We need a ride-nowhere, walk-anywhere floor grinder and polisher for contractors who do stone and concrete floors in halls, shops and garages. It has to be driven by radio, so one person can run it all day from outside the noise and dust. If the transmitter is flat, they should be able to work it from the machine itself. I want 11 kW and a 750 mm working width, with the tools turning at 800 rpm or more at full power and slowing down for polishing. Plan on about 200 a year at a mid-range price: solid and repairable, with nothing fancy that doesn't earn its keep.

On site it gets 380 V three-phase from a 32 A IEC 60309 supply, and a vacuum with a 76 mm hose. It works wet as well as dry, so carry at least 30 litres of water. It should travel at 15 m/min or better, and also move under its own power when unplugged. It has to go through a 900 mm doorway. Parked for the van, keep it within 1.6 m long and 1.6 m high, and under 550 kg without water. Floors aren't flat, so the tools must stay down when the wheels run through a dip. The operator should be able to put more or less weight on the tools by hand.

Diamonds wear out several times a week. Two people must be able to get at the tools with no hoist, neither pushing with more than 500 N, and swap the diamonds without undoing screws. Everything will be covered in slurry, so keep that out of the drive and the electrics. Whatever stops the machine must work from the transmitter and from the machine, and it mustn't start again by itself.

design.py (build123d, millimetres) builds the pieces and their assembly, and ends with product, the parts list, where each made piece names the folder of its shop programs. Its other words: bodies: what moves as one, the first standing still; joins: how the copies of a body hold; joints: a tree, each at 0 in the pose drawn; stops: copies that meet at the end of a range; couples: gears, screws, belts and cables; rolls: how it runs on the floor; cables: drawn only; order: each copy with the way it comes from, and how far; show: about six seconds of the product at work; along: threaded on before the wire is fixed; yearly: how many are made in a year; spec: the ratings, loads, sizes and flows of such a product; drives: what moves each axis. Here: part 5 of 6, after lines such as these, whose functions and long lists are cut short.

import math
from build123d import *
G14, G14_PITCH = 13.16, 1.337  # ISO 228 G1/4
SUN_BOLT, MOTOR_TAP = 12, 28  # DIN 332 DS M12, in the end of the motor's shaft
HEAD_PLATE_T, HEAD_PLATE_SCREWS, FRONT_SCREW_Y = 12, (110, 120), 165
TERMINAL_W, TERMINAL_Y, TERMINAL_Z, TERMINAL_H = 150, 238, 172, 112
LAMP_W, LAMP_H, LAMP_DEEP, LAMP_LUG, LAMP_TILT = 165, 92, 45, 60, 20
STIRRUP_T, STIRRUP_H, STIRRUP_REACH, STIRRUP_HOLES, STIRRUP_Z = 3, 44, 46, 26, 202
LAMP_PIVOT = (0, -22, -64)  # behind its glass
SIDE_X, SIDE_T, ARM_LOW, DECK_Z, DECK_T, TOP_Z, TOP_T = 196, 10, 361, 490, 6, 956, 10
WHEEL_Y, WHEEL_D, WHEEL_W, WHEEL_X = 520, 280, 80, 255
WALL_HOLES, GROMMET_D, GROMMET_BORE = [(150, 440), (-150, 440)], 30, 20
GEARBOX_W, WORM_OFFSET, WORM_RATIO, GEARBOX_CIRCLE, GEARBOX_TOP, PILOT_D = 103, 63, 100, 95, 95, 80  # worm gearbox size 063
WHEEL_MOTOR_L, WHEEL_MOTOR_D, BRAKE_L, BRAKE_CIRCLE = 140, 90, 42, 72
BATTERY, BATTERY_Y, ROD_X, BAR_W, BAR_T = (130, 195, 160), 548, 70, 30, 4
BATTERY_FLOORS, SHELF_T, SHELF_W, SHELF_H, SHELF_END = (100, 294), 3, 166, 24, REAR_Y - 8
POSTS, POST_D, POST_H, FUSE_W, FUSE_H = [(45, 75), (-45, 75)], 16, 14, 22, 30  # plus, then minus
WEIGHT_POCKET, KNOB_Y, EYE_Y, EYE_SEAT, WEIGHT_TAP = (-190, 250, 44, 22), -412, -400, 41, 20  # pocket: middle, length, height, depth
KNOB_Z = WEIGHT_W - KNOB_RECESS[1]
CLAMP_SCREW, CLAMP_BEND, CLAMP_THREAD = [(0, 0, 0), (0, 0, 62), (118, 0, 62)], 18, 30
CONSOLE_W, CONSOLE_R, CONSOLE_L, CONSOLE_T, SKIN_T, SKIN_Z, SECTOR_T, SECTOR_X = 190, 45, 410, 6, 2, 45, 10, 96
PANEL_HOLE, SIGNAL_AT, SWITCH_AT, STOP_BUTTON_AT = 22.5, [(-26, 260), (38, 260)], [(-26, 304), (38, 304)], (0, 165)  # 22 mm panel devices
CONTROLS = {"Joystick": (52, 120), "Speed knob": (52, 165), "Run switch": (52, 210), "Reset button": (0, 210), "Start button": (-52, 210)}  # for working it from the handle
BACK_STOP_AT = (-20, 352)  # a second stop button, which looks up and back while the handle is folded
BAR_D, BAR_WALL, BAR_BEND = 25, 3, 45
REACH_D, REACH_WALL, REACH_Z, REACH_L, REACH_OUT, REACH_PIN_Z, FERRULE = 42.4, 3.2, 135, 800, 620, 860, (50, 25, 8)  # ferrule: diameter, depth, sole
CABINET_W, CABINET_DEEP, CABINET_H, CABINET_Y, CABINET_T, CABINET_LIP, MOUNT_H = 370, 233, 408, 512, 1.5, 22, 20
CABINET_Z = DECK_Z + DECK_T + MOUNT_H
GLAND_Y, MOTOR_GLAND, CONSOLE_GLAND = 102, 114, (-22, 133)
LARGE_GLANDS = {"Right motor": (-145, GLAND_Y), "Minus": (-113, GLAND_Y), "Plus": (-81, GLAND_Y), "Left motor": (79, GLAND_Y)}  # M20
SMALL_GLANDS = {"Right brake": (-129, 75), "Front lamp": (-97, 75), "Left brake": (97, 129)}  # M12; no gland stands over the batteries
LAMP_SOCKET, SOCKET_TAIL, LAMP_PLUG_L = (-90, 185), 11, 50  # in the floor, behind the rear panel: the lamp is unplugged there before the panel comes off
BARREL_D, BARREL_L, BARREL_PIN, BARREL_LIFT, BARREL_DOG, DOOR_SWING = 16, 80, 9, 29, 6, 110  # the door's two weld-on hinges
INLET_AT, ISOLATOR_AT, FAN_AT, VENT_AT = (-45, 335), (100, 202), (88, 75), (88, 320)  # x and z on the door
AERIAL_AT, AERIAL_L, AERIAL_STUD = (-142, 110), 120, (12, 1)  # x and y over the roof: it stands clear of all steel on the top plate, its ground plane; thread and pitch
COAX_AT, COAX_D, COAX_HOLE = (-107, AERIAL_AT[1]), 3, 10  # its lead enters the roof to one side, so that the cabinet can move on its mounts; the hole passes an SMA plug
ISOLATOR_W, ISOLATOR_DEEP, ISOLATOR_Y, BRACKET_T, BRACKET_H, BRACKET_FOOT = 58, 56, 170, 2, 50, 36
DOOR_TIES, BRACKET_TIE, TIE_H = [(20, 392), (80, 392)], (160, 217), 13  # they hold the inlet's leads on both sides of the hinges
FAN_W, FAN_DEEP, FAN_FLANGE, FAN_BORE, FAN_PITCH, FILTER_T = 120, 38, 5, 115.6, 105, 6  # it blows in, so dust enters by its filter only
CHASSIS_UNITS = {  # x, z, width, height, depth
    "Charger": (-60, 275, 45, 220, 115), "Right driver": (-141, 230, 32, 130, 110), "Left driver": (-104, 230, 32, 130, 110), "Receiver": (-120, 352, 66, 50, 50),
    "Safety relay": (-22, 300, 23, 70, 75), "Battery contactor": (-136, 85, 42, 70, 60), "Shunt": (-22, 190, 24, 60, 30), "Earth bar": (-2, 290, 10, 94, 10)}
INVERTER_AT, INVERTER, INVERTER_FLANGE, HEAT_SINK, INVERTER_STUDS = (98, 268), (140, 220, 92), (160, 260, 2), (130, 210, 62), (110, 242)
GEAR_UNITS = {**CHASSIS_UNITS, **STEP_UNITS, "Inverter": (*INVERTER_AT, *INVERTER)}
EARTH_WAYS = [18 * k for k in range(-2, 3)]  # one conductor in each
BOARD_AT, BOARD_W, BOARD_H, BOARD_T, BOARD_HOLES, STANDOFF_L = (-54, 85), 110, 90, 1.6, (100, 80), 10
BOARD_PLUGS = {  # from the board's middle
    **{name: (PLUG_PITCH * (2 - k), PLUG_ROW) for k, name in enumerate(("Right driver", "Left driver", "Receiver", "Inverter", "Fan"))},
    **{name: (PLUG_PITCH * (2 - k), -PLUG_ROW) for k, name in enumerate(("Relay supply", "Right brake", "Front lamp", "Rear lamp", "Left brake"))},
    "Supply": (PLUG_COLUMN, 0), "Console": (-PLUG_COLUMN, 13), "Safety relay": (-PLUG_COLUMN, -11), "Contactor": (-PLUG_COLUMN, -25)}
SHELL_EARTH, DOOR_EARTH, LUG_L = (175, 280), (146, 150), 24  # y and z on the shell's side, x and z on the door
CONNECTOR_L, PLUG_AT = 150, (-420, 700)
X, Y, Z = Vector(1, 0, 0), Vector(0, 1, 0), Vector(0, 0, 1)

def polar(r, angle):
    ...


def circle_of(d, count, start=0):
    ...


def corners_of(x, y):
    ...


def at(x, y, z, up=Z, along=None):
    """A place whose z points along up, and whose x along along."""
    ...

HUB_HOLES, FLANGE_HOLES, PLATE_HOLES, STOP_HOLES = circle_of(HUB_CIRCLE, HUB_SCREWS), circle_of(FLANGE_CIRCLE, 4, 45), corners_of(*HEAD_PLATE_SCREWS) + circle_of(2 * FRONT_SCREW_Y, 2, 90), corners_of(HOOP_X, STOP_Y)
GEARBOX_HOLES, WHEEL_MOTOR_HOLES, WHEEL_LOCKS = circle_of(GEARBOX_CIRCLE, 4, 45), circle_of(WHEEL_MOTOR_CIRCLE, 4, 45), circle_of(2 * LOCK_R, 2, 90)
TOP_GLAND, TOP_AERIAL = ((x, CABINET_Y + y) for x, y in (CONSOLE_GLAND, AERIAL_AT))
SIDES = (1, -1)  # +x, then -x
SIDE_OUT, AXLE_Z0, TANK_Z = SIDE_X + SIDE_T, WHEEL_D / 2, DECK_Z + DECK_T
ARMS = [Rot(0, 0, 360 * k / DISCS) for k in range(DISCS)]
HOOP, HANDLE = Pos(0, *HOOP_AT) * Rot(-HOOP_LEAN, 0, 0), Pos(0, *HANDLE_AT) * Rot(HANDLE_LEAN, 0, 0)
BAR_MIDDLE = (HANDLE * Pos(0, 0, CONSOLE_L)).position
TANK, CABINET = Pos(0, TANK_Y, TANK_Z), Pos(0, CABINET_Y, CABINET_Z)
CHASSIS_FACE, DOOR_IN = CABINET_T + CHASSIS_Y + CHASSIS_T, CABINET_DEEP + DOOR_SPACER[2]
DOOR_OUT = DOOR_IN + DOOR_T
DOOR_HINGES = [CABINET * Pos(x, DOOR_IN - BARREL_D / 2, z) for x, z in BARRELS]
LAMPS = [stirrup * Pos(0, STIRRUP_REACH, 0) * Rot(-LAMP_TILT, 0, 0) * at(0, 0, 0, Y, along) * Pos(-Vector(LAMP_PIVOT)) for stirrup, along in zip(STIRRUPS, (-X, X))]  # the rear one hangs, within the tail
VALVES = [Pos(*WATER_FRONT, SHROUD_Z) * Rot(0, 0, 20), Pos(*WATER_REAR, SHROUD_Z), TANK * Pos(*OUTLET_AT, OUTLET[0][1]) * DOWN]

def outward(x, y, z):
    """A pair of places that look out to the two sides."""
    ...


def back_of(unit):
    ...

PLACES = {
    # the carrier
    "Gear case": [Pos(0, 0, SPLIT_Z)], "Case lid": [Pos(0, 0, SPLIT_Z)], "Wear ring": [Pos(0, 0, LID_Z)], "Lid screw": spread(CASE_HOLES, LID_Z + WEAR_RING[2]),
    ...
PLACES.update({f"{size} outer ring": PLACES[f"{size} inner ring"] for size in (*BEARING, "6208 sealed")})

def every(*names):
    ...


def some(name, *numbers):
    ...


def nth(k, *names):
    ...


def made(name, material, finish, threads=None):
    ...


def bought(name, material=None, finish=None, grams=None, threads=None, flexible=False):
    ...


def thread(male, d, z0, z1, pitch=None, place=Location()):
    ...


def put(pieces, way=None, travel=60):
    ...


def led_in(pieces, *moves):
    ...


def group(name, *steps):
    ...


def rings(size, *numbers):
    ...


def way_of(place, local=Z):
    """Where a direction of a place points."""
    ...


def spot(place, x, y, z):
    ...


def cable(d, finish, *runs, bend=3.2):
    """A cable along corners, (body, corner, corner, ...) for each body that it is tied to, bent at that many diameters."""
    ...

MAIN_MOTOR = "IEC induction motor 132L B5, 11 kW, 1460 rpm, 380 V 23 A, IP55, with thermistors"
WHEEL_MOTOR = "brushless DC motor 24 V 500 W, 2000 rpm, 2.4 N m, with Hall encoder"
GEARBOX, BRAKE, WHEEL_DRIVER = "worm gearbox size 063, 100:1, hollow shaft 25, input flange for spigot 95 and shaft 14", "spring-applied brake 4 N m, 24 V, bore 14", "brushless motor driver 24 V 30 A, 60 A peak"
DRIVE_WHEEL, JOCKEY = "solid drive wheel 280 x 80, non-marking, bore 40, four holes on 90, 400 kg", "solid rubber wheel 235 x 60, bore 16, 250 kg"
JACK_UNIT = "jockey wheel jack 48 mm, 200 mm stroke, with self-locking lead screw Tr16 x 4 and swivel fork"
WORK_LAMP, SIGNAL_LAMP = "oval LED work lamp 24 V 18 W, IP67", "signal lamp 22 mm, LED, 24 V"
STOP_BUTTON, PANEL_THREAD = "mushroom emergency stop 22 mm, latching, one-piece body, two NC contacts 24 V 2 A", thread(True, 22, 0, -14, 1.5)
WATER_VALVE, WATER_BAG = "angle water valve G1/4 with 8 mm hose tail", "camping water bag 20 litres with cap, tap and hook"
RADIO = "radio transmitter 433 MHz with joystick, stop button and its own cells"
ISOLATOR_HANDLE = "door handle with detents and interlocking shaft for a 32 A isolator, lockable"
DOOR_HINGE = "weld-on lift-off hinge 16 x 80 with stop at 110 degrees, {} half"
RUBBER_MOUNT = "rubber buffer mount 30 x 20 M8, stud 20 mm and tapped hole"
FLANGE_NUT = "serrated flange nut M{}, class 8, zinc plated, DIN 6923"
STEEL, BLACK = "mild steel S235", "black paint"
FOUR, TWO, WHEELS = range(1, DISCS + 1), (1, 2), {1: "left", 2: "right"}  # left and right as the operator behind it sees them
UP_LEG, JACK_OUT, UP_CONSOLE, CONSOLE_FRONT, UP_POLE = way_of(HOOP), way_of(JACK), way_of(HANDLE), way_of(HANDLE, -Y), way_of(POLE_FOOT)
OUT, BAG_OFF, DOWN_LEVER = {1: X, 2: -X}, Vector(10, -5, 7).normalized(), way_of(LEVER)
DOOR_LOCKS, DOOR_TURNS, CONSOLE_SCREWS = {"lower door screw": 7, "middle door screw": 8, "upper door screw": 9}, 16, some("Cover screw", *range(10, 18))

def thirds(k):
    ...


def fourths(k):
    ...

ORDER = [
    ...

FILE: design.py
    led_in("Inverter-1", (0, HEAT_SINK[2] + 2, 0), (-20, 0, 0), (0, 180, 0)), led_in("Breaker-1", (0, 12, 0), (-20, 0, 0), (0, 180, 0)), put("Contactor-1", Y, 180), put(some("Step nut", *range(1, 9)), Y, 20),
    group("chassis", put("Chassis plate-1"), put(every(*CHASSIS_UNITS, "Standoff"), Y, 30), put(every("Unit screw"), Y, 180), put("Control board-1", Y, 100), put(every("Board screw"), Y, 20)),
    put("@chassis", Y, 250), put(some("Chassis nut", 5, 6, 7, 8), Y, 20), put("Gland-5", Z, 40), led_in("Gland nut-5", (0, 0, -10), (0, 130, 0)),
    put("Aerial-1", Z, 50), led_in("Roof grommet-1", (0, 0, -12), (0, 150, 0)),  # the aerial's lead is fed through first, and the grommet stretched over its plug
    group("bracket", put("Isolator bracket-1"), put(some("Step stud", 11, 12), -Y, 20)), led_in("@bracket", (-25, 0, 0), (0, 90, 0)), put(some("Step nut", 9, 10), -X, 20),
    put("Isolator-1", Y, 80), put(some("Step nut", 11, 12), Y, 70), led_in("Cable tie-3", (0, 14, 0), (-15, 0, 0), (0, 80, 0)),
    *[put(f"{name}-{k}", way, 25) for k, way in ((1, X), (3, -Z)) for name in ("Earth lug", "Earth nut")], *[led_in(f"{name}-4", (25, 0, 0), (0, 0, -50), (0, 220, 0)) for name in ("Earth lug", "Earth nut")],
    group("door", put("Cabinet door-1"), put(every("Hinge top"), -Y, 20), *[put(name, -Y, 20) for name in ("Earth stud-2", "Earth lug-2", "Earth nut-2")],
          put(every("Door gasket", "Cabinet fan"), -Y, 30), put(every("Door spacer") + some("Cable tie", *TWO), -Y, 10), put(every("Mains inlet", "Isolator plate", "Isolator knob", "Air filter"), Y, 40),
          put(every("Device screw", "Fan screw"), Y, 40), put(some("Nut 4", *range(1, 13)), -Y, 20),
          *[led_in(f"Nut 4-{k}", (0, -6, 0), (x, 0, z)) for k, (x, z) in enumerate(corners_of(14, 14), 13)]),
    {**put("@door", Z, BARREL_LIFT + 5), "turn": {"at": list(DOOR_HINGES[0].position), "axis": list(-Z), "angle": 90}}, put(some("Cover screw", *DOOR_LOCKS.values()), Y, 20),
    # wheel drives and batteries
    *[step for k, side in WHEELS.items() for step in (
        group(f"{side} drive", put(nth(k, "Gearbox case", "Worm wheel", "Worm")), put(nth(k, "Wheel motor stator", "Wheel motor rotor"), Z, 40), put(some("Wheel motor screw", *fourths(k)), Z, 30),
              put(nth(k, "Brake body", "Brake disc"), Z, 40), put(some("Brake screw", *thirds(k)), Z, 60)),
        led_in(f"@{side} drive", -OUT[k] * 5, (0, 260, 0)),
        # the axle stands on its outer end: a sleeve on the inner ring presses the outer 6205 against the collar, the housing slips over it,
        # and the same sleeve presses the inner 6205 home, so that no press force passes the balls
        group(f"{side} hub", put(f"Wheel axle-{k}"), put(rings(6205, k + 2), -OUT[k], 160), put(f"Bearing housing-{k}", -OUT[k], 160), put(rings(6205, k), -OUT[k], 135), put(f"Circlip 25-{k + 2}", -OUT[k], 110),
              put(nth(k, "Axle key"), Y, 20)),
        put(f"@{side} hub", OUT[k], 130), put(some("Housing screw", *fourths(k)), OUT[k], 40), put(f"Disc key-{k}", Y, 20), put(f"Drive disc-{k}", OUT[k], 50), put(nth(k, "Wheel rim", "Tyre"), OUT[k], 90),
        put([f"Axle washer-{k}"] + some("Wheel lock", 2 * k - 1, 2 * k), OUT[k], 40), put(f"Axle bolt-{k}", OUT[k], 30))],
    put(some("Battery pad", 1, 2), Y, 220),
    *[step for k in FOUR for step in (group(f"rod {k}", put(f"Battery rod-{k}"), put(f"Rod sleeve-{k}", Z, 170)), led_in(f"@rod {k}", (0, 0, 10), (0, 130, 0)))],
    put(every("Battery"), Y, 220), led_in(every("Battery bar"), (0, 0, 16), (0, 140, 0)), led_in(some("Lock nut 6", *FOUR), (0, 0, 10), (0, 140, 0)),
    led_in("Battery fuse-1", (0, 0, POST_H), (-POSTS[0][0], 0, 0), (0, 0, -POST_H), (0, 140, 0)),  # fuse and leads go on last, and come off with the batteries in place
    group("rear panel", put("Rear panel-1"), put(every("Stirrup stud") + some("Battery pad", 3, 4), -Y, 20), put("Lamp stirrup-2", Y, 20), put(some("Lock nut 6", 5, 6), Y, 20),
          put(nth(2, "Lamp body", "Lamp glass"), Y), put("Lamp screw-3", X, 20), put("Lamp screw-4", -X, 20)),
    led_in("@rear panel", (0, 8, 0), (0, 0, -64), (0, 260, 0)), put(some("Cover screw", *range(1, 7)), Y, 20), put("Lamp plug-1", -Z, 15),
    # the carrier: lid and neck go on with flange sealant. It takes 12 litres of grade 90 gear oil: with the machine on its tail and the inner plug turned uppermost, the oil just reaches that plug.
    # At rest the oil covers the sun; at work it stands in a ring in which the idlers dip at every speed, and they carry it into the sun's teeth.
    # The gears are timed: every spindle goes in with its keys pointing outward
    group("head",
          put("Gear case-1"), put(every("Idler axle", "Case dowel"), Z, 110), put(every("Oil plug"), -Z, 20),
          *[step for k in FOUR for step in (
              group(f"idler {k}", put(f"Idler gear-{k}"), put(rings(6206, k), -Z, 25), put(rings(6206, k + 4), Z, 25)), put(f"@idler {k}", Z, 70),
              group(f"spindle {k}", put(f"Spindle-{k}"), put(rings(6208, k), -Z, 60), put(nth(k, "Gear key"), way_of(ARMS[k - 1], X), 20), put(f"Spindle gear-{k}", Z, 100), put(rings("6208 sealed", k), Z, 70)),
              put(f"@spindle {k}", Z, 160))],
          put(some("Circlip 30", *FOUR), Z, 30), put("Sun shaft-1", Z, 130),
          put("Case lid-1", Z, 110), put("Wear ring-1", Z, 40), put(every("Lid screw", "Breather", "Upper seal"), Z, 45), put(every("Lower seal"), -Z, 40),
          group("neck", put("Carrier neck-1"), put("Sun seal-1", -Z, 20)), put("@neck", Z, 90), put(every("Neck screw"), Z, 35),
          *[put(f"Pinion key-{k}", way_of(ARMS[k - 1], X), 12) for k in FOUR], put(every("Pinion"), Z, 30), put(every("Pinion circlip"), Z, 10),
          # the shroud goes over it
          group("shroud", put("Head cover-1"), put(["Shroud wall-1", "Gear guard-1"], -Z, 30), put("Dust port-1", Z, 20), put("Dust port-2", Z, 80),
                group("ring", put("Ring gear-1"), put(some("Spring pin", *TWO), Z, 25)), put("@ring", -Z, 190), put(every("Ring screw"), -Z, 30), put("V-ring-1", -Z, 160),
                group("head plate", put("Head plate-1"), put(every("Head lug"), Z, 20), *[put(f"Pivot bush-{k}", OUT[k], 30) for k in TWO]), put("@head plate", Z, 30), put(every("Head plate screw"), -Z, 25),
                group("hub", put("Motor hub-1"), put(rings(6020, 1), -Z, 30), put("Neck spacer-1", Z, 50), put(rings(6020, 2), Z, 45)), put("@hub", Z, 260), put(every("Hub screw"), -Z, 45),
                put(every("Stop nut"), Z, 20), put(every("Stop bolt"), Z, 40), put([name for k in TWO for name in nth(k, "Water valve", "Valve knob")] + every("Grease nipple"), Z, 20)),
          # a sleeve on the upper inner ring presses both 6020s home, while the carrier is rocked until the chamfered teeth find each other
          put("@shroud", Z, 240), put("Neck ring-1", Z, 20), put(every("Neck ring screw"), Z, 20),
          put(every("Motor housing", "Motor cowl", "Motor grille", "Motor shaft", "Rating plate"), Z, 260), *[led_in(f"Washer 12-{k}", (0, 0, 5), (*polar(60, 90 * k - 45), 0)) for k in FOUR],
          *[led_in(f"Motor bolt-{k}", (0, 0, 36), (*polar(40, 90 * k - 45), 0)) for k in FOUR],
          put("Sun bolt-1", -Z, 130), group("centre cap", put("Centre cap-1"), put("Cap O-ring-1", Z, 15)), put("@centre cap", -Z, 20), put(every("Cap screw"), -Z, 25),
          put("Lamp stirrup-1", -Y, 20), put(some("Stirrup screw", 1, 2), -Y, 20), put(nth(1, "Lamp body", "Lamp glass"), -Y), put("Lamp screw-1", -X, 20), put("Lamp screw-2", X, 20),
          # couplings, tools and skirt
          put(every("Flinger"), -Z, 30), *[put(f"Spider key-{k}", way_of(ARMS[k - 1], X), 12) for k in FOUR], put(every("Spider"), -Z, 30), put(every("Spider washer"), -Z, 20), put(every("Spider bolt"), -Z, 30),
          *[step for k in FOUR for step in (
              group(f"tool {k}", put(f"Tool plate-{k}"), put(some("Magnet", *thirds(k)), -Z, 10), put(some("Magnet screw", *thirds(k)), -Z, 15), put(f"Cushion-{k}", Z, 20), put(some("Cushion bolt", *thirds(k)), Z, 40)),
              put(f"@tool {k}", -Z, 50))],
          put(some("Cushion bolt", *range(13, 25)), -Z, 50), put(every("Diamond shoe"), -Z, 15),
          group("skirt", put("Skirt-1"), put("Skirt flap-1", -Y, 20), put("Wear band-1", -Z, 50), put("Skirt clamp-1", Z, 20)), put("@skirt", -Z, 210)),
    led_in("@head", (0, 0, -20), (0, -700, 0)), *[put(f"Pivot pin-{k}", OUT[k], 50) for k in TWO], *[put(f"{name}-{k}", -OUT[k], 10) for k in TWO for name in ("Pivot shim", "Circlip 25")],
    # hoop, weights, lever, pole and handle
    group("hoop", put("Hoop bar-1"), put(every("Hoop leg"), -UP_LEG, 20), put(every("Corner cap", "Jack stand"), UP_LEG), put(every("Hoop gusset", "Leg cap"), -UP_LEG, 20), put(every("Clevis cheek"), -UP_LEG, 20),
          put("Jack sleeve-1", UP_LEG, 20), put("Clamp nut-1", UP_LEG, 20),
          put(every("Jack tube", "Jack screw", "Jack ram", "Jack fork"), JACK_OUT, 260), put("Jack crank-1", -JACK_OUT, 30), put("Spring pin-3", X, 35), put("Clamp screw-1", UP_LEG, 25),
          put(every("Jockey tyre", "Jockey rim"), JACK_OUT, 150), put("Jockey bolt-1", -X, 120), put("Jockey nut-1", X, 30)),
    put("@hoop", -Y, 400), *[step for k in TWO for step in (put(f"Hoop bolt-{k}", OUT[k], 70), put(f"Washer 12-{k + 4}", -OUT[k], 25), put(f"Hoop nut-{k}", -OUT[k], 25), put(f"Lock pin-{k}", -OUT[k], 55))],
    *[step for k in TWO for step in (put(f"Weight-{k}", OUT[k], 85), put(f"Weight shim-{k}", OUT[k], 10), put([f"Circlip 30-{k + 4}", f"Knob stud-{k}"], OUT[k], 25), put(f"Weight knob-{k}", OUT[k], 20), put(f"Eye bolt-{k}", Z, 25))],
    group("lever", put("Lever tube-1"), put("Lever cap-1", -DOWN_LEVER, 20), put(every("Lever cheek"), -DOWN_LEVER, 20), put("Lever extension-1", DOWN_LEVER, REACH_L), put("Ferrule-1", DOWN_LEVER, 30), put("Extension pin-1", -X, 65)),
    put("@lever", Y, 200), put("Hoop bolt-3", -X, 70), put("Washer 12-7", X, 25), put("Hoop nut-3", X, 25), put("Lock pin-4", -X, 55),
    put("Pole collar-1", UP_POLE, 30), put("Cable pole-1", UP_POLE, 250), put("Pole screw-1", X, 10),
    group("handle", put("Handlebar-1"), *[led_in(f"Console cheek-{k}", -OUT[k] * (CONSOLE_W - CONSOLE_T) / 2, -UP_CONSOLE * 90) for k in TWO], put("Console back-1", -CONSOLE_FRONT), put(every("Console rail"), CONSOLE_FRONT, 20),
          put(nth(2, "Stop button", "Stop button head"), -CONSOLE_FRONT, 55), put(every("Panel nut")[-1], CONSOLE_FRONT, 50),
          group("panel", put("Console front-1"), put(every("Signal lamp", "Green lens", "Red lens", "Mode selector", "Key switch", *CONTROLS) + nth(1, "Stop button", "Stop button head"), CONSOLE_FRONT, 55),
                put(every("Panel nut")[:-1], -CONSOLE_FRONT, 50)),
          put("@panel", CONSOLE_FRONT, 55), put(CONSOLE_SCREWS, CONSOLE_FRONT, 15)),
    put("@handle", UP_CONSOLE, 160), put("Handle axle-1", X, 230), put("Handle shim-1", X, 15), *[put(f"Handle circlip-{k}", OUT[k], 15) for k in TWO], put("Lock pin-3", X, 55),
    put(every("Transmitter", "Transmitter panel"), Z, 20), put(every("Water bag", "Bag rod", "Bag cap", "Bag tap", "Bag hook"), BAG_OFF, 500), put("Mains connector-1", -Z), put("Mains plug-1", Z),
]

GLANDS_Y, GLANDS_Z, BOARD_FACE, WHEEL_MOTOR_X = CABINET_Y + GLAND_Y, DECK_Z, CHASSIS_FACE + STANDOFF_L + BOARD_T, SIDE_X - GEARBOX_W / 2
OUTLET_Z, BRAKE_Z, POST_Y_AT = AXLE_Z0 + GEARBOX_TOP + 110, AXLE_Z0 + GEARBOX_TOP + WHEEL_MOTOR_L + BRAKE_L, BATTERY_Y + POSTS[0][1]
POST_Z, FUSE_Z, POST_X, LINK_X, LINK_Y = [z + BATTERY[2] + 8 for z in BATTERY_FLOORS], BATTERY_FLOORS[1] + BATTERY[2] + 13, POSTS[0][0], -91, 585
COAX_Z = (CABINET_Z + CABINET_H + TOP_Z - TOP_T) / 2  # midway between roof and top plate
CORD_D, CORD_X, TIE_Y, TIE_Z = 16, 110, DOOR_IN - TIE_H, DOOR_TIES[0][1]
CONSOLE_LINKS = [link for chain in ([STOP_BUTTON_AT, *list(CONTROLS.values())[:3]], [CONTROLS["Reset button"], CONTROLS["Start button"], SIGNAL_AT[0], *SWITCH_AT, SIGNAL_AT[1]]) for link in zip(chain, chain[1:])]
SHEATH, RED, BLUE, GREY, EARTH = "black rubber", "red plastic", "blue plastic", "grey plastic", "green and yellow plastic"


def inside(*points):
    """Points in the cabinet."""
    return [spot(CABINET, *point) for point in points]


def terminal(name, end, x, lane):
    """A terminal at the lower (-1) or upper (1) end of a unit's face, and the corner in front of it."""
    x0, z, _, h, d = GEAR_UNITS[name]
    return [(x0 + x, y, z + end * (h / 2 - 7)) for y in (back_of(name) + d, lane)]


def entry(name, end, x, y, out=22):
    """Where a wire enters a unit from below (-1) or above (1), and the corner before it."""
    x0, z, _, h, _ = GEAR_UNITS[name]
    return [(x0 + x, y, z + end * (h / 2 + step)) for step in (0, out)]


def flank(name, side, y, z, out=18):
    """Where a wire enters a unit from its -x (-1) or +x (1) side, and the corner before it."""
    x0, _, w, _, _ = GEAR_UNITS[name]
    return [(x0 + side * (w / 2 + step), y, z) for step in (0, out)]


def earth_way(k, lane):
    """A way of the earth bar, and the corner in front of it."""
    x, z, _, _, d = GEAR_UNITS["Earth bar"]
    return [(x, y, z + EARTH_WAYS[k]) for y in (CHASSIS_FACE + d + 3, lane)]


def plug(name, lane):
    """A plug on the control board, and the corner in front of it."""
    u, v = BOARD_PLUGS[name]
    return [(BOARD_AT[0] - u, y, BOARD_AT[1] + v) for y in (BOARD_FACE, lane)]


def wire(d, finish, start, end, *between):
    return cable(d, finish, ("frame", *inside(*start, *between, *end[::-1])))


def crossing(d, finish, on_door, in_shell):
    """A wire from the door, along its hinges, into the cabinet."""
    return cable(d, finish, ("door", *inside(*on_door)), ("frame", *inside(*in_shell)))


def down(gland, start, rise, drop):
    """From inside the cabinet down through a gland of its floor."""
    x, y = {**LARGE_GLANDS, **SMALL_GLANDS}[gland]
    return inside(*start, (x, y, rise)) + [(x, CABINET_Y + y, GLANDS_Z - drop)]


def brake_lead(side):
    """The corner above a brake, and where its lead enters."""
    return [(side * WHEEL_MOTOR_X + 26, WHEEL_Y + WORM_OFFSET + 15, BRAKE_Z + step) for step in (22, 0)]


def lug_end(k, out):
    """The barrel of an earth lug, and the corner before it."""
    return [tuple(spot(PLACES["Earth lug"][k - 1], LUG_L + step, 0, 3.3) - CABINET.position) for step in (0, out)]


def console(*points):
    return [spot(HANDLE, *point) for point in points]


def device(place, x, lane):
    """The back of a panel device on the console, and the corner behind it."""
    return [(place[0] + x, y, place[1]) for y in (42 - CONSOLE_R, lane)]


# Rail 1, 380 V three-phase, 25 A: plug, cord 4 x 6 mm2, inlet, isolator, breaker 32 A, contactor, inverter. The site's supply has the residual current device.
#   The inverter feeds the main motor (23 A, 35 A peak), earths it and reads its thermistors through one screened cable. A branch from the breaker feeds the charger.
#   Earth, 6 mm2, runs from the inlet to the earth bar, and from a way of its own each to inverter, charger, shell and door; a strap joins the floor to the frame.
# Rail 2, 24 V, 63 A: two batteries in series, with a 75 A fuse on the plus post, reach the battery contactor and its fuse through 10 mm2; their minus comes back through the shunt.
#   The charger (20 A) carries the load and floats them; it reads the shunt and lets 8 A at most into them.
#   The contactor feeds both wheel drivers (25 A each, 60 A peak); each driver reaches its motor and Hall encoder through one cable.
# Rail 3, 24 V, 5 A, taken ahead of that contactor and with a minus lead of its own, fused on the control board and switched there by the key.
#   It feeds the logic, the receiver and, by a 10 A plug, the safety relay with both contactors' coils and the brakes' supply.
#   The board's MOSFETs switch both brakes (0.9 A each), both work lamps (0.75 A each), the fan and the two signal lamps.
#   The board reads the selector, and then the receiver or the console's run switch, speed knob and joystick; it commands the inverter and the wheel drivers by RS-485.
# Stop circuit: both stop buttons and the receiver lie in series in the two channels of the safety relay.
#   Set to manual, the selector bridges the receiver's stop contacts through two relays on the control board, one in each channel. The reset button's second contact pulls them in, by a diode each, and they hold themselves.
#   Each relay's coil is fed through a link contact of the receiver, closed only while that runs and hears no transmitter: one heard later drops both relays, and they stay out until the next reset.
#   The relay drops both contactors, the brakes' supply and the inverter's safe torque off. It closes again only on the reset button, which works through both contactors' mirror contacts.
#   The mains contactor's coil is fed through the relay, the charger's mains-good contact and its own holding contact. The start button lies across that holding contact, by two cores through the board:
#   it pulls the contactor in, and after a stop or a mains failure nothing else does.
# What crosses to the door runs along its hinges with slack, the earths with the most. Cores that run together are drawn as one cable
CABLES = [
    # the cord hangs over the handlebar, which takes its pull off the inlet
    cable(CORD_D, SHEATH, ("door", *[spot(PLACES["Mains connector"][0], 0, 0, CONNECTOR_L + step) for step in (0, 60)], spot(PLACES["Mains connector"][0], 0, 0, CONNECTOR_L + 60) + X * 185), ("frame", (140, 810, 900), (CORD_X, 810, 1140)),
          ("handle", *[BAR_MIDDLE + Vector(CORD_X, y, z) for y, z in ((52, -150), (52, (BAR_D + CORD_D) / 2), (-52, (BAR_D + CORD_D) / 2), (-52, -200))]),
          ("frame", (180, 790, 1080), (180, 880, 8), (-160, 1040, 8), (PLUG_AT[0], 975, 35), spot(PLACES["Mains plug"][0], 0, 0, CONNECTOR_L))),
    crossing(8, SHEATH, [(INLET_AT[0], TIE_Y, INLET_AT[1] + 27), (INLET_AT[0], TIE_Y, TIE_Z), (154, TIE_Y, TIE_Z)],
             [(154, 170, TIE_Z), *[(BRACKET_TIE[0], ISOLATOR_Y + TIE_H, z) for z in (260, 182)], (ISOLATOR_AT[0] + ISOLATOR_W / 2, ISOLATOR_Y + TIE_H, 182)]),
    wire(8, SHEATH, [(ISOLATOR_AT[0] + 10, 186, z) for z in (ISOLATOR_AT[1] - ISOLATOR_W / 2, 115)], terminal("Breaker", 1, 11, 186)),
    wire(8, SHEATH, terminal("Breaker", -1, -11, 175), terminal("Contactor", -1, 16, 175)), wire(8, SHEATH, terminal("Contactor", 1, 16, 190), terminal("Inverter", -1, -55, 190)),
    wire(5, SHEATH, terminal("Breaker", -1, 11, 186), terminal("Charger", -1, 11, 186), (20, 186, 75)),
    crossing(5, EARTH, [(INLET_AT[0] + 14, y, INLET_AT[1]) for y in (DOOR_OUT - 24, 196)] + [(INLET_AT[0] + 14, 196, TIE_Z - 7), (-2, TIE_Y, TIE_Z - 7), (142, TIE_Y, TIE_Z - 7)], [(146, 208, 152), (-2, 214, 152), *earth_way(0, 214)[::-1]]),
    crossing(5, EARTH, lug_end(2, 30), [(122, 192, 322), (-2, 200, 326), *earth_way(2, 200)[::-1]]), wire(5, EARTH, earth_way(1, 120), flank("Inverter", -1, 120, 272)[:1]),
    wire(5, EARTH, earth_way(3, 175), lug_end(1, 25)), wire(5, EARTH, earth_way(4, 150), terminal("Charger", 1, 11, 150)),
    wire(5, EARTH, lug_end(3, 18), lug_end(4, 30), (-168, 80, -40)),
    cable(16, SHEATH, ("frame", *inside(entry("Inverter", -1, MOTOR_GLAND - INVERTER_AT[0], GLAND_Y)[0]), (MOTOR_GLAND, GLANDS_Y, WALL_HOLES[0][1]), (WALL_HOLES[0][0], 490, WALL_HOLES[0][1]), (WALL_HOLES[0][0], 390, WALL_HOLES[0][1])),
          ("head", (140, 220, 336), (150, 60, 336), (150, -185, 336), (150, -185, 441), (TERMINAL_W / 2 + 21, -185, 441))),
    # batteries, wheel motors and brakes
    cable(7, RED, ("frame", *down("Plus", [(-115, 58, 66), (-81, 58, 66)], 36, GLANDS_Z - FUSE_Z), (-58, 641, FUSE_Z), (-5, 641, FUSE_Z), (15, POST_Y_AT, FUSE_Z), (POST_X - FUSE_W / 2, POST_Y_AT, FUSE_Z))),
    cable(7, BLUE, ("frame", *down("Minus", terminal("Shunt", -1, 0, GLAND_Y) + [(-32, GLAND_Y, 103)], 100, 22), (-100, 642, 430), (-100, 642, POST_Z[0]), (-52, POST_Y_AT + 3, POST_Z[0]))),
    cable(7, SHEATH, ("frame", (-POST_X, POST_Y_AT - POST_D / 2, POST_Z[1]), (-POST_X, LINK_Y, POST_Z[1]), (LINK_X, LINK_Y, POST_Z[1]), (LINK_X, LINK_Y, POST_Z[0]), (POST_X, LINK_Y, POST_Z[0]), (POST_X, POST_Y_AT - POST_D / 2, POST_Z[0]))),
    wire(7, BLUE, terminal("Shunt", 1, 0, 147), terminal("Left driver", -1, 11, 147)), wire(3, GREY, entry("Shunt", 1, 0, 36), flank("Charger", 1, 36, 242)[:1]),
    wire(5, RED, entry("Charger", -1, -10, 62), entry("Battery contactor", 1, 12, 62, 23)), wire(5, BLUE, terminal("Charger", 1, 0, 146), terminal("Left driver", 1, 10, 146), (-75, 146, 320)),
    wire(5, RED, terminal("Battery contactor", 1, 4, 91), entry("Right driver", -1, 9, 91)[:1]), wire(5, RED, terminal("Battery contactor", 1, 15, 91), entry("Left driver", -1, 0, 91)),
    wire(5, BLUE, terminal("Left driver", 1, 0, 141), terminal("Right driver", 1, 0, 141)),
    cable(10, SHEATH, ("frame", *inside(entry("Right driver", -1, -4, GLAND_Y)[0]), (LARGE_GLANDS["Right motor"][0], GLANDS_Y, 465), (-WHEEL_MOTOR_X, 638, 430), (-WHEEL_MOTOR_X, 638, OUTLET_Z))),
    cable(10, SHEATH, ("frame", *down("Left motor", terminal("Left driver", -1, 0, 158) + [(-104, 158, 34), (LARGE_GLANDS["Left motor"][0], 172, 34)], 34, 30), (100, 624, 400), (WHEEL_MOTOR_X, 638, 372), (WHEEL_MOTOR_X, 638, OUTLET_Z))),
    cable(4, GREY, ("frame", *down("Right brake", plug("Right brake", 46), 22, 20), *brake_lead(-1))),
    cable(4, GREY, ("frame", *down("Left brake", plug("Left brake", 54) + [(-5, 95, 24)], 22, 35), (170, 632, 447), *brake_lead(1))),
    # lamps and fan
    cable(4, "#6b4a32 rubber", ("frame", *down("Front lamp", plug("Front lamp", 66), 20, 15), (-103, 510, 464), (WALL_HOLES[1][0], 480, WALL_HOLES[1][1]), (WALL_HOLES[1][0], 420, WALL_HOLES[1][1]), (-160, 340, 420)),
          ("head", (-60, 220, 320), (90, 135, 312), (152, 45, 312), (152, -45, 312), (118, -112, 318), (60, -190, 372), (52, -262, 400), spot(LAMPS[0], 45, 0, -62), spot(LAMPS[0], 45, 0, -LAMP_DEEP))),
    wire(4, SHEATH, plug("Rear lamp", 125), [(*LAMP_SOCKET, z) for z in (SOCKET_TAIL, 52)]),
    cable(4, SHEATH, ("frame", *inside(*[(*LAMP_SOCKET, -LAMP_PLUG_L - step) for step in (0, 60)]), (-45, 676, 406), spot(LAMPS[1], -45, 0, -75), spot(LAMPS[1], -45, 0, -LAMP_DEEP))),
    crossing(3, GREY, [(FAN_AT[0] + FAN_W / 2 + step, 216, FAN_AT[1]) for step in (0, 11)], [(159, 200, 8), (-18, 200, 8), *plug("Fan", 200)[::-1]]),
    # control board, receiver and stop circuit
    wire(4, RED, [(-115, 50, BOARD_AT[1])], plug("Supply", 50)), wire(4, BLUE, entry("Left driver", -1, -9, 71), [(x, y, z + 4) for x, y, z in plug("Supply", 71)]),
    wire(3, GREY, plug("Right driver", 42), entry("Right driver", -1, 0, 42, 14)), wire(3, GREY, plug("Left driver", 50), entry("Left driver", -1, 0, 50, 12)),
    wire(4, GREY, plug("Inverter", 90), entry("Inverter", -1, -64, 90, 16), (-25, 90, 142)),
    wire(4, GREY, plug("Receiver", 154), terminal("Receiver", -1, 22, 154), (-78, 154, 160)),
    cable(COAX_D, SHEATH, ("frame", *inside(*terminal("Receiver", 1, COAX_AT[0] - GEAR_UNITS["Receiver"][0], COAX_AT[1])), (COAX_AT[0], TOP_AERIAL[1], COAX_Z), (*TOP_AERIAL, COAX_Z), (*TOP_AERIAL, TOP_Z - TOP_T))),
    wire(3, GREY, plug("Contactor", 110), flank("Contactor", -1, 110, 60)[:1]),
    wire(4, GREY, plug("Safety relay", 56), entry("Safety relay", -1, 6, 56, 20), (4, 56, 90), (4, 56, 215)), wire(4, RED, plug("Relay supply", 114), terminal("Safety relay", -1, -9, 114), (-31, 114, 145)),
    wire(4, GREY, terminal("Safety relay", -1, 0, 132), flank("Contactor", -1, 132, 100), (14, 132, 195)), wire(4, GREY, entry("Safety relay", -1, -8, 80), flank("Battery contactor", 1, 66, 76), (-30, 80, 76)),
    wire(4, GREY, entry("Safety relay", 1, 6, 80), flank("Inverter", -1, 80, 357)[:1]), wire(3, GREY, entry("Safety relay", 1, 0, 60), flank("Charger", 1, 60, 357)[:1]),
    cable(8, SHEATH, ("frame", *inside(*plug("Console", 160), (CONSOLE_GLAND[0], 160, 285), (*CONSOLE_GLAND, 345), (*CONSOLE_GLAND, CABINET_H + 54))),
          ("handle", *console((-62, -22, 30), (-62, -5, 85), (0, 30, 115), *device(STOP_BUTTON_AT, 0, 30)[::-1]))),
    *[cable(5, GREY, ("handle", *console(*device(a, 7, 18 + 10 * (k % 2)), *device(b, -7, 18 + 10 * (k % 2))[::-1]))) for k, (a, b) in enumerate(CONSOLE_LINKS)],
    cable(5, GREY, ("handle", *console(*device(STOP_BUTTON_AT, -7, 18), *device(CONTROLS["Reset button"], -7, 18)[::-1]))),
    cable(5, GREY, ("handle", *console((SWITCH_AT[1][0], -12, SWITCH_AT[1][1] + 10.5), (SWITCH_AT[1][0], -12, 335), (20, 10, BACK_STOP_AT[1]), (BACK_STOP_AT[0] + 10.5, 10, BACK_STOP_AT[1])))),
    # water hoses, 8 mm bore
    cable(11, "#d9d4c7 plastic", ("bag", spot(PLACES["Bag tap"][0], 0, -60, 12), spot(PLACES["Bag tap"][0], 0, -90, 12)),
          ("head", (322, 105, 524), (342, 135, 410), (352, 70, 310), (348, -30, 258), (326, -140, 250), (250, -166, 262), (165, -180, 270), (105, -262, 267), spot(VALVES[0], 85, 0, 24), spot(VALVES[0], 52, 0, 24))),
    cable(11, "#d9d4c7 plastic", ("frame", spot(VALVES[2], 52, 0, 24), spot(VALVES[2], 130, 0, 24)), ("head", spot(VALVES[1], 130, 0, 24), spot(VALVES[1], 52, 0, 24))),
    *[cable(6, "#c8643c rubber", ("handle", *[BAR_MIDDLE + Vector(x, y, z) for y, z in ((-8, -drop), (-20, -30), (-20, 20), (20, 20), (20, -30), (8, -drop))]), bend=3) for x, drop in ((122, 150), (131, 165), (142, 140))],
]

product = {
    "name": "Radio-controlled planetary floor grinder",
    "yearly": 200,
    "pieces": {
        **made("Gear case", "aluminium A356", "aluminium"),
        **made("Case lid", "aluminium A356", "aluminium"),
        **made("Centre cap", "aluminium 6061-T6", "aluminium"),
        **made("Carrier neck", "steel C45", "steel"),
        **made("Neck ring", STEEL, "zinc steel"),
        **made("Neck spacer", "steel C45", "steel"),
        **made("Wear ring", "stainless steel 304", "stainless steel"),
        **made("Sun shaft", "case-hardening steel 16MnCr5", "steel"),
        **made("Idler axle", "steel C45", "steel"),
        **made("Idler gear", "case-hardening steel 16MnCr5", "steel"),
        **made("Spindle", "alloy steel 42CrMo4", "steel"),
        **made("Spindle gear", "case-hardening steel 16MnCr5", "steel"),
        **made("Pinion", "case-hardening steel 16MnCr5", "steel"),
        **made("Flinger", "stainless steel 304", "stainless steel"),
        **made("Spider", STEEL, "zinc steel"),
        **made("Cushion", "rubber NR", "black rubber"),
        **made("Tool plate", STEEL, "zinc steel"),
        **made("Head cover", STEEL, BLACK),
        **made("Shroud wall", STEEL, BLACK),
        **made("Gear guard", STEEL, BLACK),
        **made("Dust port", STEEL, BLACK),
        **made("Skirt", "rubber EPDM", "black rubber"),
        **made("Skirt flap", "rubber EPDM", "black rubber"),
        **made("Wear band", "rubber EPDM", "grey rubber"),
        **made("Ring gear", "alloy steel 42CrMo4", "steel"),
        **made("Head plate", STEEL, BLACK, [thread(False, 16, 0, HEAD_PLATE_T, place=Pos(x, y)) for x, y in STOP_HOLES]),
        **made("Head lug", STEEL, BLACK),
        **made("Motor hub", "cast iron", BLACK),
        **made("Lamp stirrup", STEEL, BLACK),
        **made("Side plate", STEEL, BLACK),
        **made("Frame pan", STEEL, BLACK),
        **made("Deck", STEEL, BLACK),
        **made("Top plate", STEEL, BLACK, [thread(False, AERIAL_STUD[0], 0, TOP_T, AERIAL_STUD[1], Pos(*TOP_AERIAL))]),
        **made("Tail horn", "structural steel S355", BLACK),
        **made("Tail peg", "structural steel S355", BLACK),
        **made("Battery shelf", STEEL, BLACK),
        **made("Battery bar", STEEL, "zinc steel"),
        **made("Battery pad", "foam", "black foam"),
        **made("Handle sector", STEEL, BLACK),
        **made("Handle stop", STEEL, BLACK),
        **made("Hoop stop", STEEL, BLACK),
        **made("Weight peg", "structural steel S355", BLACK),
        **made("Peg buffer", "rubber NR", "black rubber"),
        **made("Weight pin", "structural steel S355", BLACK),
        **made("Pivot pin", "steel C45", "zinc steel"),
        **made("Pole socket", STEEL, BLACK),
        **made("Cable pole", "structural steel S355", BLACK),
        **made("Pole collar", "stainless steel 303", "stainless steel"),
        **made("Rear panel", STEEL, BLACK),
        **made("Weight", "cast iron", BLACK, [thread(False, 8, 0, -WEIGHT_TAP, place=Pos(KNOB_Y, 0, KNOB_Z))]),
        **made("Bearing housing", "steel C45", "zinc steel"),
        **made("Wheel axle", "alloy steel 42CrMo4", "blackened steel"),
        **made("Drive disc", "steel C45", "zinc steel"),
        **made("Axle washer", STEEL, "zinc steel"),
        **made("Clevis cheek", STEEL, BLACK),
        **made("Leg cap", STEEL, BLACK),
        **made("Hoop leg", STEEL, BLACK),
        **made("Hoop bar", STEEL, BLACK),
        **made("Corner cap", STEEL, BLACK),
        **made("Hoop gusset", STEEL, BLACK),
        **made("Jack stand", STEEL, BLACK),
        **made("Jack sleeve", STEEL, BLACK),
        **made("Clamp screw", "structural steel S355", "blackened steel", [thread(True, 12, 0, CLAMP_THREAD)]),
        **made("Console cheek", STEEL, BLACK),
        **made("Console front", STEEL, BLACK),
        **made("Console back", STEEL, BLACK),
        **made("Console rail", STEEL, BLACK),
        **made("Handlebar", "stainless steel 304", "stainless steel"),
        **made("Handle axle", "steel C45", "zinc steel"),
        **made("Tank shell", "stainless steel 304", "polished stainless steel"),
        **made("Tank back", "stainless steel 304", "polished stainless steel"),
        **made("Filler neck", "stainless steel 304", "stainless steel"),
        **made("Tank outlet", "stainless steel 304", "stainless steel"),
        **made("Cabinet shell", "steel DC01", BLACK),
        **made("Cabinet floor", "steel DC01", BLACK),
        **made("Cabinet roof", "steel DC01", BLACK),
        **made("Door gasket", "foam", "black foam"),
        **made("Cabinet door", "steel DC01", BLACK),
        **made("Chassis plate", STEEL, "zinc steel"),
        **made("Control board", "FR4", "green"),
        **made("Isolator bracket", "steel DC01", "zinc steel"),
        **made("Lever pad", STEEL, BLACK),
        **made("Lever ear", "structural steel S355", BLACK),
        **made("Lever cheek", "structural steel S355", BLACK),
        **made("Lever cap", "structural steel S355", BLACK),
        **made("Lever tube", "structural steel S355", BLACK),
        **made("Lever extension", "structural steel S355", "zinc steel"),
        "Spring pin": bought("slotted spring pin ISO 8752 5 x 24, heavy duty, 17.54 kN", "spring steel", "oiled spring steel", 2.2),
        "Case dowel": bought("ISO2338 8x24"),
        "Lid screw": bought("ISO4762 M8x30", finish="zinc steel"),
        "Cap screw": bought("ISO4762 M6x20", finish="zinc steel"),
        "Neck screw": bought("ISO4762 M8x30", finish="zinc steel"),
        "Sun bolt": bought("ISO4762 M12x100"),
        "Ring screw": bought("ISO4762 M5x20", finish="zinc steel"),
        "Head plate screw": bought("ISO4762 M10x20", finish="zinc steel"),
        "Hub screw": bought("ISO4762 M10x35", finish="zinc steel"),
        "Wheel motor screw": bought("ISO4762 M6x20", finish="zinc steel"),
        "Brake screw": bought("ISO4762 M4x50", finish="zinc steel"),
        "Housing screw": bought("ISO4762 M8x30", finish="zinc steel"),
        "Wheel lock": bought("ISO4762 M12x25", finish="zinc steel"),
        "Spider bolt": bought("ISO4017 M12x25", finish="zinc steel"),
        "Stop bolt": bought("ISO4017 M16x100", finish="zinc steel"),
        "Motor bolt": bought("ISO4017 M12x35", finish="zinc steel"),
        "Axle bolt": bought("ISO4017 M10x25", finish="zinc steel"),
        "Lamp screw": bought("ISO4017 M8x16", finish="zinc steel"),
        "Stirrup screw": bought("ISO7380 M6x12", finish="stainless steel"),
        "Stirrup stud": bought("STUD M6x15"),
        "Cover screw": bought("ISO7380 M5x12", finish="stainless steel"),
        "Mount screw": bought("ISO7380 M8x10", finish="stainless steel"),
        "Unit screw": bought("ISO7380 M5x8", finish="stainless steel"),
        "Board screw": bought("ISO7380 M3x6", finish="stainless steel"),
        "Device screw": bought("ISO7380 M4x12", finish="stainless steel"),
        "Fan screw": bought("ISO7380 M4x16", finish="stainless steel"),
        "Stop nut": bought("ISO4032 M16", finish="zinc steel"),
        "Clamp nut": bought("hexagon weld nut DIN 929 M12", "mild steel S235", "black paint", 14, [thread(False, 12, 0, 10.8)]),

        "Chassis nut": bought(FLANGE_NUT.format(6), "mild steel S235", "zinc steel", 3.4, [thread(False, 6, 0, 6)]),
        "Nut 4": bought("ISO4032 M4"),
        "Lock nut 6": bought("ISO7040 M6", finish="zinc steel"),
        "Lock nut 8": bought("ISO7040 M8", finish="zinc steel"),
        "Hoop nut": bought("ISO7040 M12", finish="zinc steel"),
        "Jockey nut": bought("ISO7040 M16", finish="zinc steel"),
        "Magnet screw": bought("ISO10642 M5x12", finish="stainless steel"),
        "Pole screw": bought("ISO4026 M5x5"),
        "Knob stud": bought("ROD M8x30"),
        "Battery rod": bought("ROD M6x182"),
        "Rod sleeve": bought("silicone hose 6 x 2, cut to 140", "silicone", "black rubber", 8),
        "Washer 12": bought("ISO7089 M12"),
        "Spider washer": bought("large washer ISO 7093 M12 x 37", "mild steel S235", "zinc steel", 22),
        "Spider key": bought("parallel key DIN6885 A 8 x 7 x 18", "steel C45", "bright steel", 7),
        "Gear key": bought("parallel key DIN6885 A 12 x 8 x 28", "steel C45", "bright steel", 19),
        "Pinion key": bought("parallel key DIN6885 A 5 x 5 x 14", "steel C45", "bright steel", 2.5),
        "Axle key": bought("parallel key DIN6885 A 8 x 7 x 50", "steel C45", "bright steel", 21),
        "Disc key": bought("parallel key DIN6885 A 8 x 7 x 40", "steel C45", "bright steel", 17),
        "Neck ring screw": bought("ISO7380 M5x12", finish="stainless steel"),
        "Circlip 30": bought("shaft circlip DIN 471 30 x 1.5", "spring steel", "blackened spring steel", 3.2, flexible=True),
        "Circlip 25": bought("shaft circlip DIN 471 25 x 1.2", "spring steel", "blackened spring steel", 1.9, flexible=True),
        "Pinion circlip": bought("shaft circlip DIN 471 15 x 1", "spring steel", "blackened spring steel", 0.7, flexible=True),
        "Handle circlip": bought("shaft circlip DIN 471 20 x 1.2", "spring steel", "blackened spring steel", 1.3, flexible=True),
        "Lower seal": bought("rotary shaft seal 38 x 62 x 7, type AS, nbr", "rubber", "black rubber", 27),
        "Upper seal": bought("rotary shaft seal 35 x 52 x 7, type AS, nbr", "rubber", "black rubber", 18),
        "Sun seal": bought("rotary shaft seal 60 x 80 x 8, type AS, nbr", "rubber", "black rubber", 36),
        "V-ring": bought("V-ring seal, type L, for a 550 mm shaft, nbr", "rubber", "black rubber", 75),
        "Cap O-ring": bought("ORING 75x3"),
        "Oil plug": bought("screw plug M16x1.5 with captive seal, hexagon socket 8", "mild steel S235", "zinc steel", 24, [thread(True, 16, 0, -12, 1.5)]),
        "Breather": bought("breather plug M16x1.5 with check valve", "brass", "brass", 22, [thread(True, 16, 0, -12, 1.5)]),
        "Cushion bolt": bought("shoulder screw 10 x 20, M8, ISO 7379, 12.9, zinc flake ISO 10683", "alloy steel 12.9", "zinc flake steel", 27, [thread(True, 8, 0, -13)]),
        "Hoop bolt": bought("shoulder screw 16 x 40, M12, ISO 7379, 12.9", "alloy steel 12.9", "blackened steel", 112, [thread(True, 12, 0, -18)]),
        "Jockey bolt": bought("hexagon bolt ISO 4014 M16 x 110, 8.8", "bolt steel 23MnB4", "zinc steel", 205, [thread(True, 16, -83, -110)]),
        "Magnet": bought("countersunk neodymium magnet 36 x 5, nickel plated", "neodymium", "nickel", 36),
        "Diamond shoe": bought("diamond grinding shoe, three pins, two round segments", "steel C45", "dark green paint", 300),
        "Pivot bush": bought("flanged sintered bush 25 x 32 x 20, flange 39 x 3.5", "sintered bronze", "bronze", 50),
        "Motor housing": bought(MAIN_MOTOR, "aluminium", "black paint", 62000, [thread(False, 6, 0, -12, place=at(0, -TERMINAL_Y, STIRRUP_Z + s * STIRRUP_HOLES / 2, -Y)) for s in SIDES]),
        "Motor cowl": bought(MAIN_MOTOR, "mild steel S235", "black paint", 1400),
        "Motor grille": bought(MAIN_MOTOR, "mild steel S235", "dark grey paint", 250),
        "Motor shaft": bought(MAIN_MOTOR, "steel C45", "steel", 19000, [thread(False, SUN_BOLT, -80, MOTOR_TAP - 80)]),
        "Rating plate": bought(MAIN_MOTOR, "aluminium", "aluminium", 5),
        "Lamp body": bought(WORK_LAMP, "aluminium", "black paint", 480, [thread(False, 8, 0, -16, place=place) for place in outward(LAMP_LUG / 2, *LAMP_PIVOT[1:])]),
        "Lamp glass": bought(WORK_LAMP, "PC", "white plastic", 30),
        "Water valve": bought(WATER_VALVE, "PP", "#d9d44a plastic", 35, [thread(True, G14, 0, -8, G14_PITCH)]),
        "Valve knob": bought(WATER_VALVE, "PP", "#1f7fd6 plastic", 10),
        "Wall grommet": bought("rubber grommet for a 30 mm hole, 30 x 20, 4 mm panel", "rubber", "black rubber", 4, flexible=True),
        "Weight knob": bought("ball knob DIN 319 C32, M8, black", "bakelite", "black plastic", 22, [thread(False, 8, 0, 15)]),
        "Eye bolt": bought("eye bolt DIN 580 M10", "steel C15", "zinc steel", 110, [thread(True, 10, 0, -17)]),
        "Gearbox case": bought(GEARBOX, "aluminium", "grey paint", 3600,
                               [thread(False, 8, 0, -16, place=face * Pos(x, y)) for face in outward(GEARBOX_W / 2, 0, 0) for x, y in GEARBOX_HOLES]
                               + [thread(False, 6, 0, -12, place=Pos(x, y + WORM_OFFSET, GEARBOX_TOP)) for x, y in WHEEL_MOTOR_HOLES]),
        "Worm wheel": bought(GEARBOX, "phosphor bronze", "bronze", 2000),
        "Worm": bought(GEARBOX, "case-hardening steel 16MnCr5", "steel", 600),
        "Wheel motor stator": bought(WHEEL_MOTOR, "aluminium", "black paint", 2900, [thread(False, 4, 0, -10, place=Pos(x, y, WHEEL_MOTOR_L)) for x, y in circle_of(BRAKE_CIRCLE, 3, 90)]),
        "Wheel motor rotor": bought(WHEEL_MOTOR, "steel C45", "steel", 1500),
        "Brake body": bought(BRAKE, "mild steel S235", "zinc steel", 1080),
        "Brake disc": bought(BRAKE, "steel C45", "blackened steel", 80),
        "Wheel rim": bought(DRIVE_WHEEL, "cast iron", "#a8946f paint", 3800),
        "Tyre": bought(DRIVE_WHEEL, "rubber", "#c4a981 rubber", 2700),
        "Battery": bought("sealed lead-acid battery 12 V 33 Ah", "ABS", "dark grey plastic", 10500),
        "Lock pin": bought("detent pin 12 x 40 with ring, stainless, 68 kN double shear", "stainless steel 304", "stainless steel", 59),
        "Extension pin": bought("detent pin 12 x 50 with ring, stainless, 68 kN double shear", "stainless steel 304", "stainless steel", 68),
        "Ferrule": bought("push-on rubber ferrule for a 42 mm tube", "rubber", "black rubber", 35),
        "Jack tube": bought(JACK_UNIT, "mild steel S235", "black paint", 1400),
        "Jack screw": bought(JACK_UNIT, "steel C45", "steel", 330),
        "Jack ram": bought(JACK_UNIT, "mild steel S235", "dark grey paint", 1450),
        "Jack fork": bought(JACK_UNIT, "mild steel S235", "black paint", 1150),
        "Jack crank": bought("crank handle 70 mm for a jockey wheel jack, bore 16", "mild steel S235", "black paint", 240),
        "Jockey tyre": bought(JOCKEY, "rubber", "#4a4a4a rubber", 1350),
        "Jockey rim": bought(JOCKEY, "mild steel S235", "#6a6662 paint", 900),
        "Signal lamp": bought(SIGNAL_LAMP, "PA6", "black plastic", 14, [PANEL_THREAD]),
        "Green lens": bought(SIGNAL_LAMP, "PC", "#19d98a plastic", 4),
        "Red lens": bought(SIGNAL_LAMP, "PC", "#e0204a plastic", 4),
        "Mode selector": bought("selector switch 22 mm, manual or remote, 3 NO", "PA6", "black plastic", 40, [PANEL_THREAD]),
        "Key switch": bought("key switch 22 mm, 2 positions, 1 NO", "zinc", "chrome", 60, [PANEL_THREAD]),
        "Run switch": bought("selector switch 22 mm, forward, off and reverse, 2 NO", "PA6", "black plastic", 40, [PANEL_THREAD]),
        "Speed knob": bought("potentiometer 22 mm with knob, 10 kilohm, IP65", "PA6", "black plastic", 35, [PANEL_THREAD]),
        "Reset button": bought("reset push button 22 mm, momentary, one-piece body, two NO contacts 24 V 2 A", "PA6", "blue plastic", 30, [PANEL_THREAD]),
        "Start button": bought("start push button 22 mm, momentary, one-piece body, one NO contact 24 V 2 A", "PA6", "green plastic", 30, [PANEL_THREAD]),
        "Joystick": bought("two-axis Hall joystick 22 mm, 5 V, sprung to its middle, IP65", "PA6", "black plastic", 70, [PANEL_THREAD]),
        "Stop button": bought(STOP_BUTTON, "PA6", "yellow plastic", 42, [PANEL_THREAD]),
        "Stop button head": bought(STOP_BUTTON, "PA6", "red plastic", 14),
        "Panel nut": bought("fixing ring M22 x 1.5", "PA6", "grey plastic", 3, [thread(False, 22, 0, 6, 1.5)]),
        "Water bag": bought(WATER_BAG, "PVC", "black plastic", 380),
        "Bag rod": bought(WATER_BAG, "PP", "light grey plastic", 10),
        "Bag cap": bought(WATER_BAG, "PP", "#d8403c plastic", 20),
        "Bag tap": bought(WATER_BAG, "PP", "#d8403c plastic", 20),
        "Bag hook": bought(WATER_BAG, "stainless steel 304", "stainless steel", 45),
        "Transmitter": bought(RADIO, "PA6", "#c8323c plastic", 850),
        "Transmitter panel": bought(RADIO, "PA6", "black plastic", 110),
        "Mount washer": bought("large washer ISO 7093 M8 x 24", "mild steel S235", "zinc steel", 6),
        "Earth nut": bought(FLANGE_NUT.format(6), "mild steel S235", "zinc steel", 3.4, [thread(False, 6, 0, 6)]),
        "Earth stud": bought("earth stud M6 x 16, ISO 13918 PT, steel 4.8", "mild steel S235", "copper plated steel", 4, [thread(True, 6, 1, 16)]),
        "Earth lug": bought("crimped ring lug M6 for 6 mm2", "copper", "tin", 3),
        "Cable tie": bought("cable tie 4.8 mm on a bonded stand-off mount 19 x 19", "PA6", "black plastic", 2),
        "Mains connector": bought("cable connector IEC 60309, 400 V 32 A, 3P+N+E", "PA6", "red plastic", 280),
        "Mains plug": bought("mains plug IEC 60309, 400 V 32 A, 3P+N+E", "PA6", "red plastic", 250),
        "Filler cap": bought("vented push-on rubber cap for a 70 mm neck", "rubber", "black rubber", 45),
        "Tank stud": bought("weld stud M8 x 20, ISO 13918 PT, stainless", "stainless steel 304", "stainless steel", 7, [thread(True, 8, 2, 20)]),
        "Chassis stud": bought("weld stud M6 x 25, ISO 13918 PT, steel 4.8", "mild steel S235", "copper plated steel", 5, [thread(True, 6, 1, 25)]),
        "Step stud": bought("STUD M5x12"),
        "Step nut": bought(FLANGE_NUT.format(5), "mild steel S235", "zinc steel", 1.8, [thread(False, 5, 0, 5)]),
        "Mount foot": bought(RUBBER_MOUNT, "mild steel S235", "zinc steel", 18, [thread(True, 8, 0, -20)]),
        "Mount rubber": bought(RUBBER_MOUNT, "rubber", "black rubber", 13),
        "Mount head": bought(RUBBER_MOUNT, "mild steel S235", "zinc steel", 14, [thread(False, 8, MOUNT_H, MOUNT_H - 7)]),
        "Door nut": bought("CLINCH M5"),
        "Hinge foot": bought(DOOR_HINGE.format("pin"), STEEL, BLACK, 74),
        "Hinge top": bought(DOOR_HINGE.format("socket"), STEEL, BLACK, 45),
        "Gland": bought("cable gland M20 x 1.5, cable 6 to 12 mm, nylon, IP68", "PA6", "black plastic", 12, [thread(True, 20, 0, -8, 1.5)]),
        "Gland nut": bought("gland locknut M20 x 1.5", "PA6", "black plastic", 2, [thread(False, 20, 0, 5, 1.5)]),
        "Small gland": bought("cable gland M12 x 1.5, cable 3 to 6.5 mm, nylon, IP68", "PA6", "black plastic", 5, [thread(True, 12, 0, -8, 1.5)]),
        "Small gland nut": bought("gland locknut M12 x 1.5", "PA6", "black plastic", 1, [thread(False, 12, 0, 5, 1.5)]),
        "Motor gland": bought("EMC cable gland M25 x 1.5, cable 9 to 17 mm, IP68", "brass", "nickel", 55, [thread(True, 25, 0, -8, 1.5)]),
        "Motor gland nut": bought("gland locknut M25 x 1.5", "brass", "nickel", 10, [thread(False, 25, 0, 5, 1.5)]),
        "Lamp socket": bought("panel socket M12, A-coded, with potted leads, 24 V 4 A, IP67", "brass", "nickel", 21, [thread(True, 16, 0, -SOCKET_TAIL, 1.5), thread(False, 12, 4, -5, 1)]),
        "Socket nut": bought("panel nut M16 x 1.5", "brass", "nickel", 3, [thread(False, 16, 0, 3, 1.5)]),
        "Lamp plug": bought("cable plug M12, A-coded, straight, 24 V 4 A, IP67", "PA6", "black plastic", 22, [thread(True, 12, 4, -4.5, 1)]),
        "Standoff": bought("hexagon standoff M3 x 10, male and female", "brass", "nickel", 2, [thread(True, 3, 0, -6), thread(False, 3, STANDOFF_L, STANDOFF_L - 7)]),
        "Mains inlet": bought("angled panel inlet IEC 60309, 400 V 32 A, 3P+N+E, IP44", "PA6", "red plastic", 290),
        "Isolator plate": bought(ISOLATOR_HANDLE, "PA6", "yellow plastic", 22),
        "Isolator knob": bought(ISOLATOR_HANDLE, "PA6", "red plastic", 20),
        "Isolator": bought("isolator switch 3-pole, 400 V 32 A, base mounted, with door interlock and terminal covers", "PA6", "grey plastic", 190),
        "Cabinet fan": bought("axial fan 120 x 120 x 38, 24 V 7 W, 185 m3/h", "PBT-GF30", "black plastic", 304),
        "Air filter": bought("louvred fan filter 120 mm with mat, IP54", "ABS V0", "black plastic", 70),
        "Door spacer": bought("spacer washer 5.3 x 10 x 4", "stainless steel 304", "stainless steel", 2),
        "Tank washer": bought("ISO7089 M8"),
        "Pivot shim": bought("shim ring DIN 988 25 x 35 x 1", "spring steel", "bright steel", 3.7),
        "Weight shim": bought("shim ring DIN 988 30 x 42 x 1", "spring steel", "bright steel", 5.3),
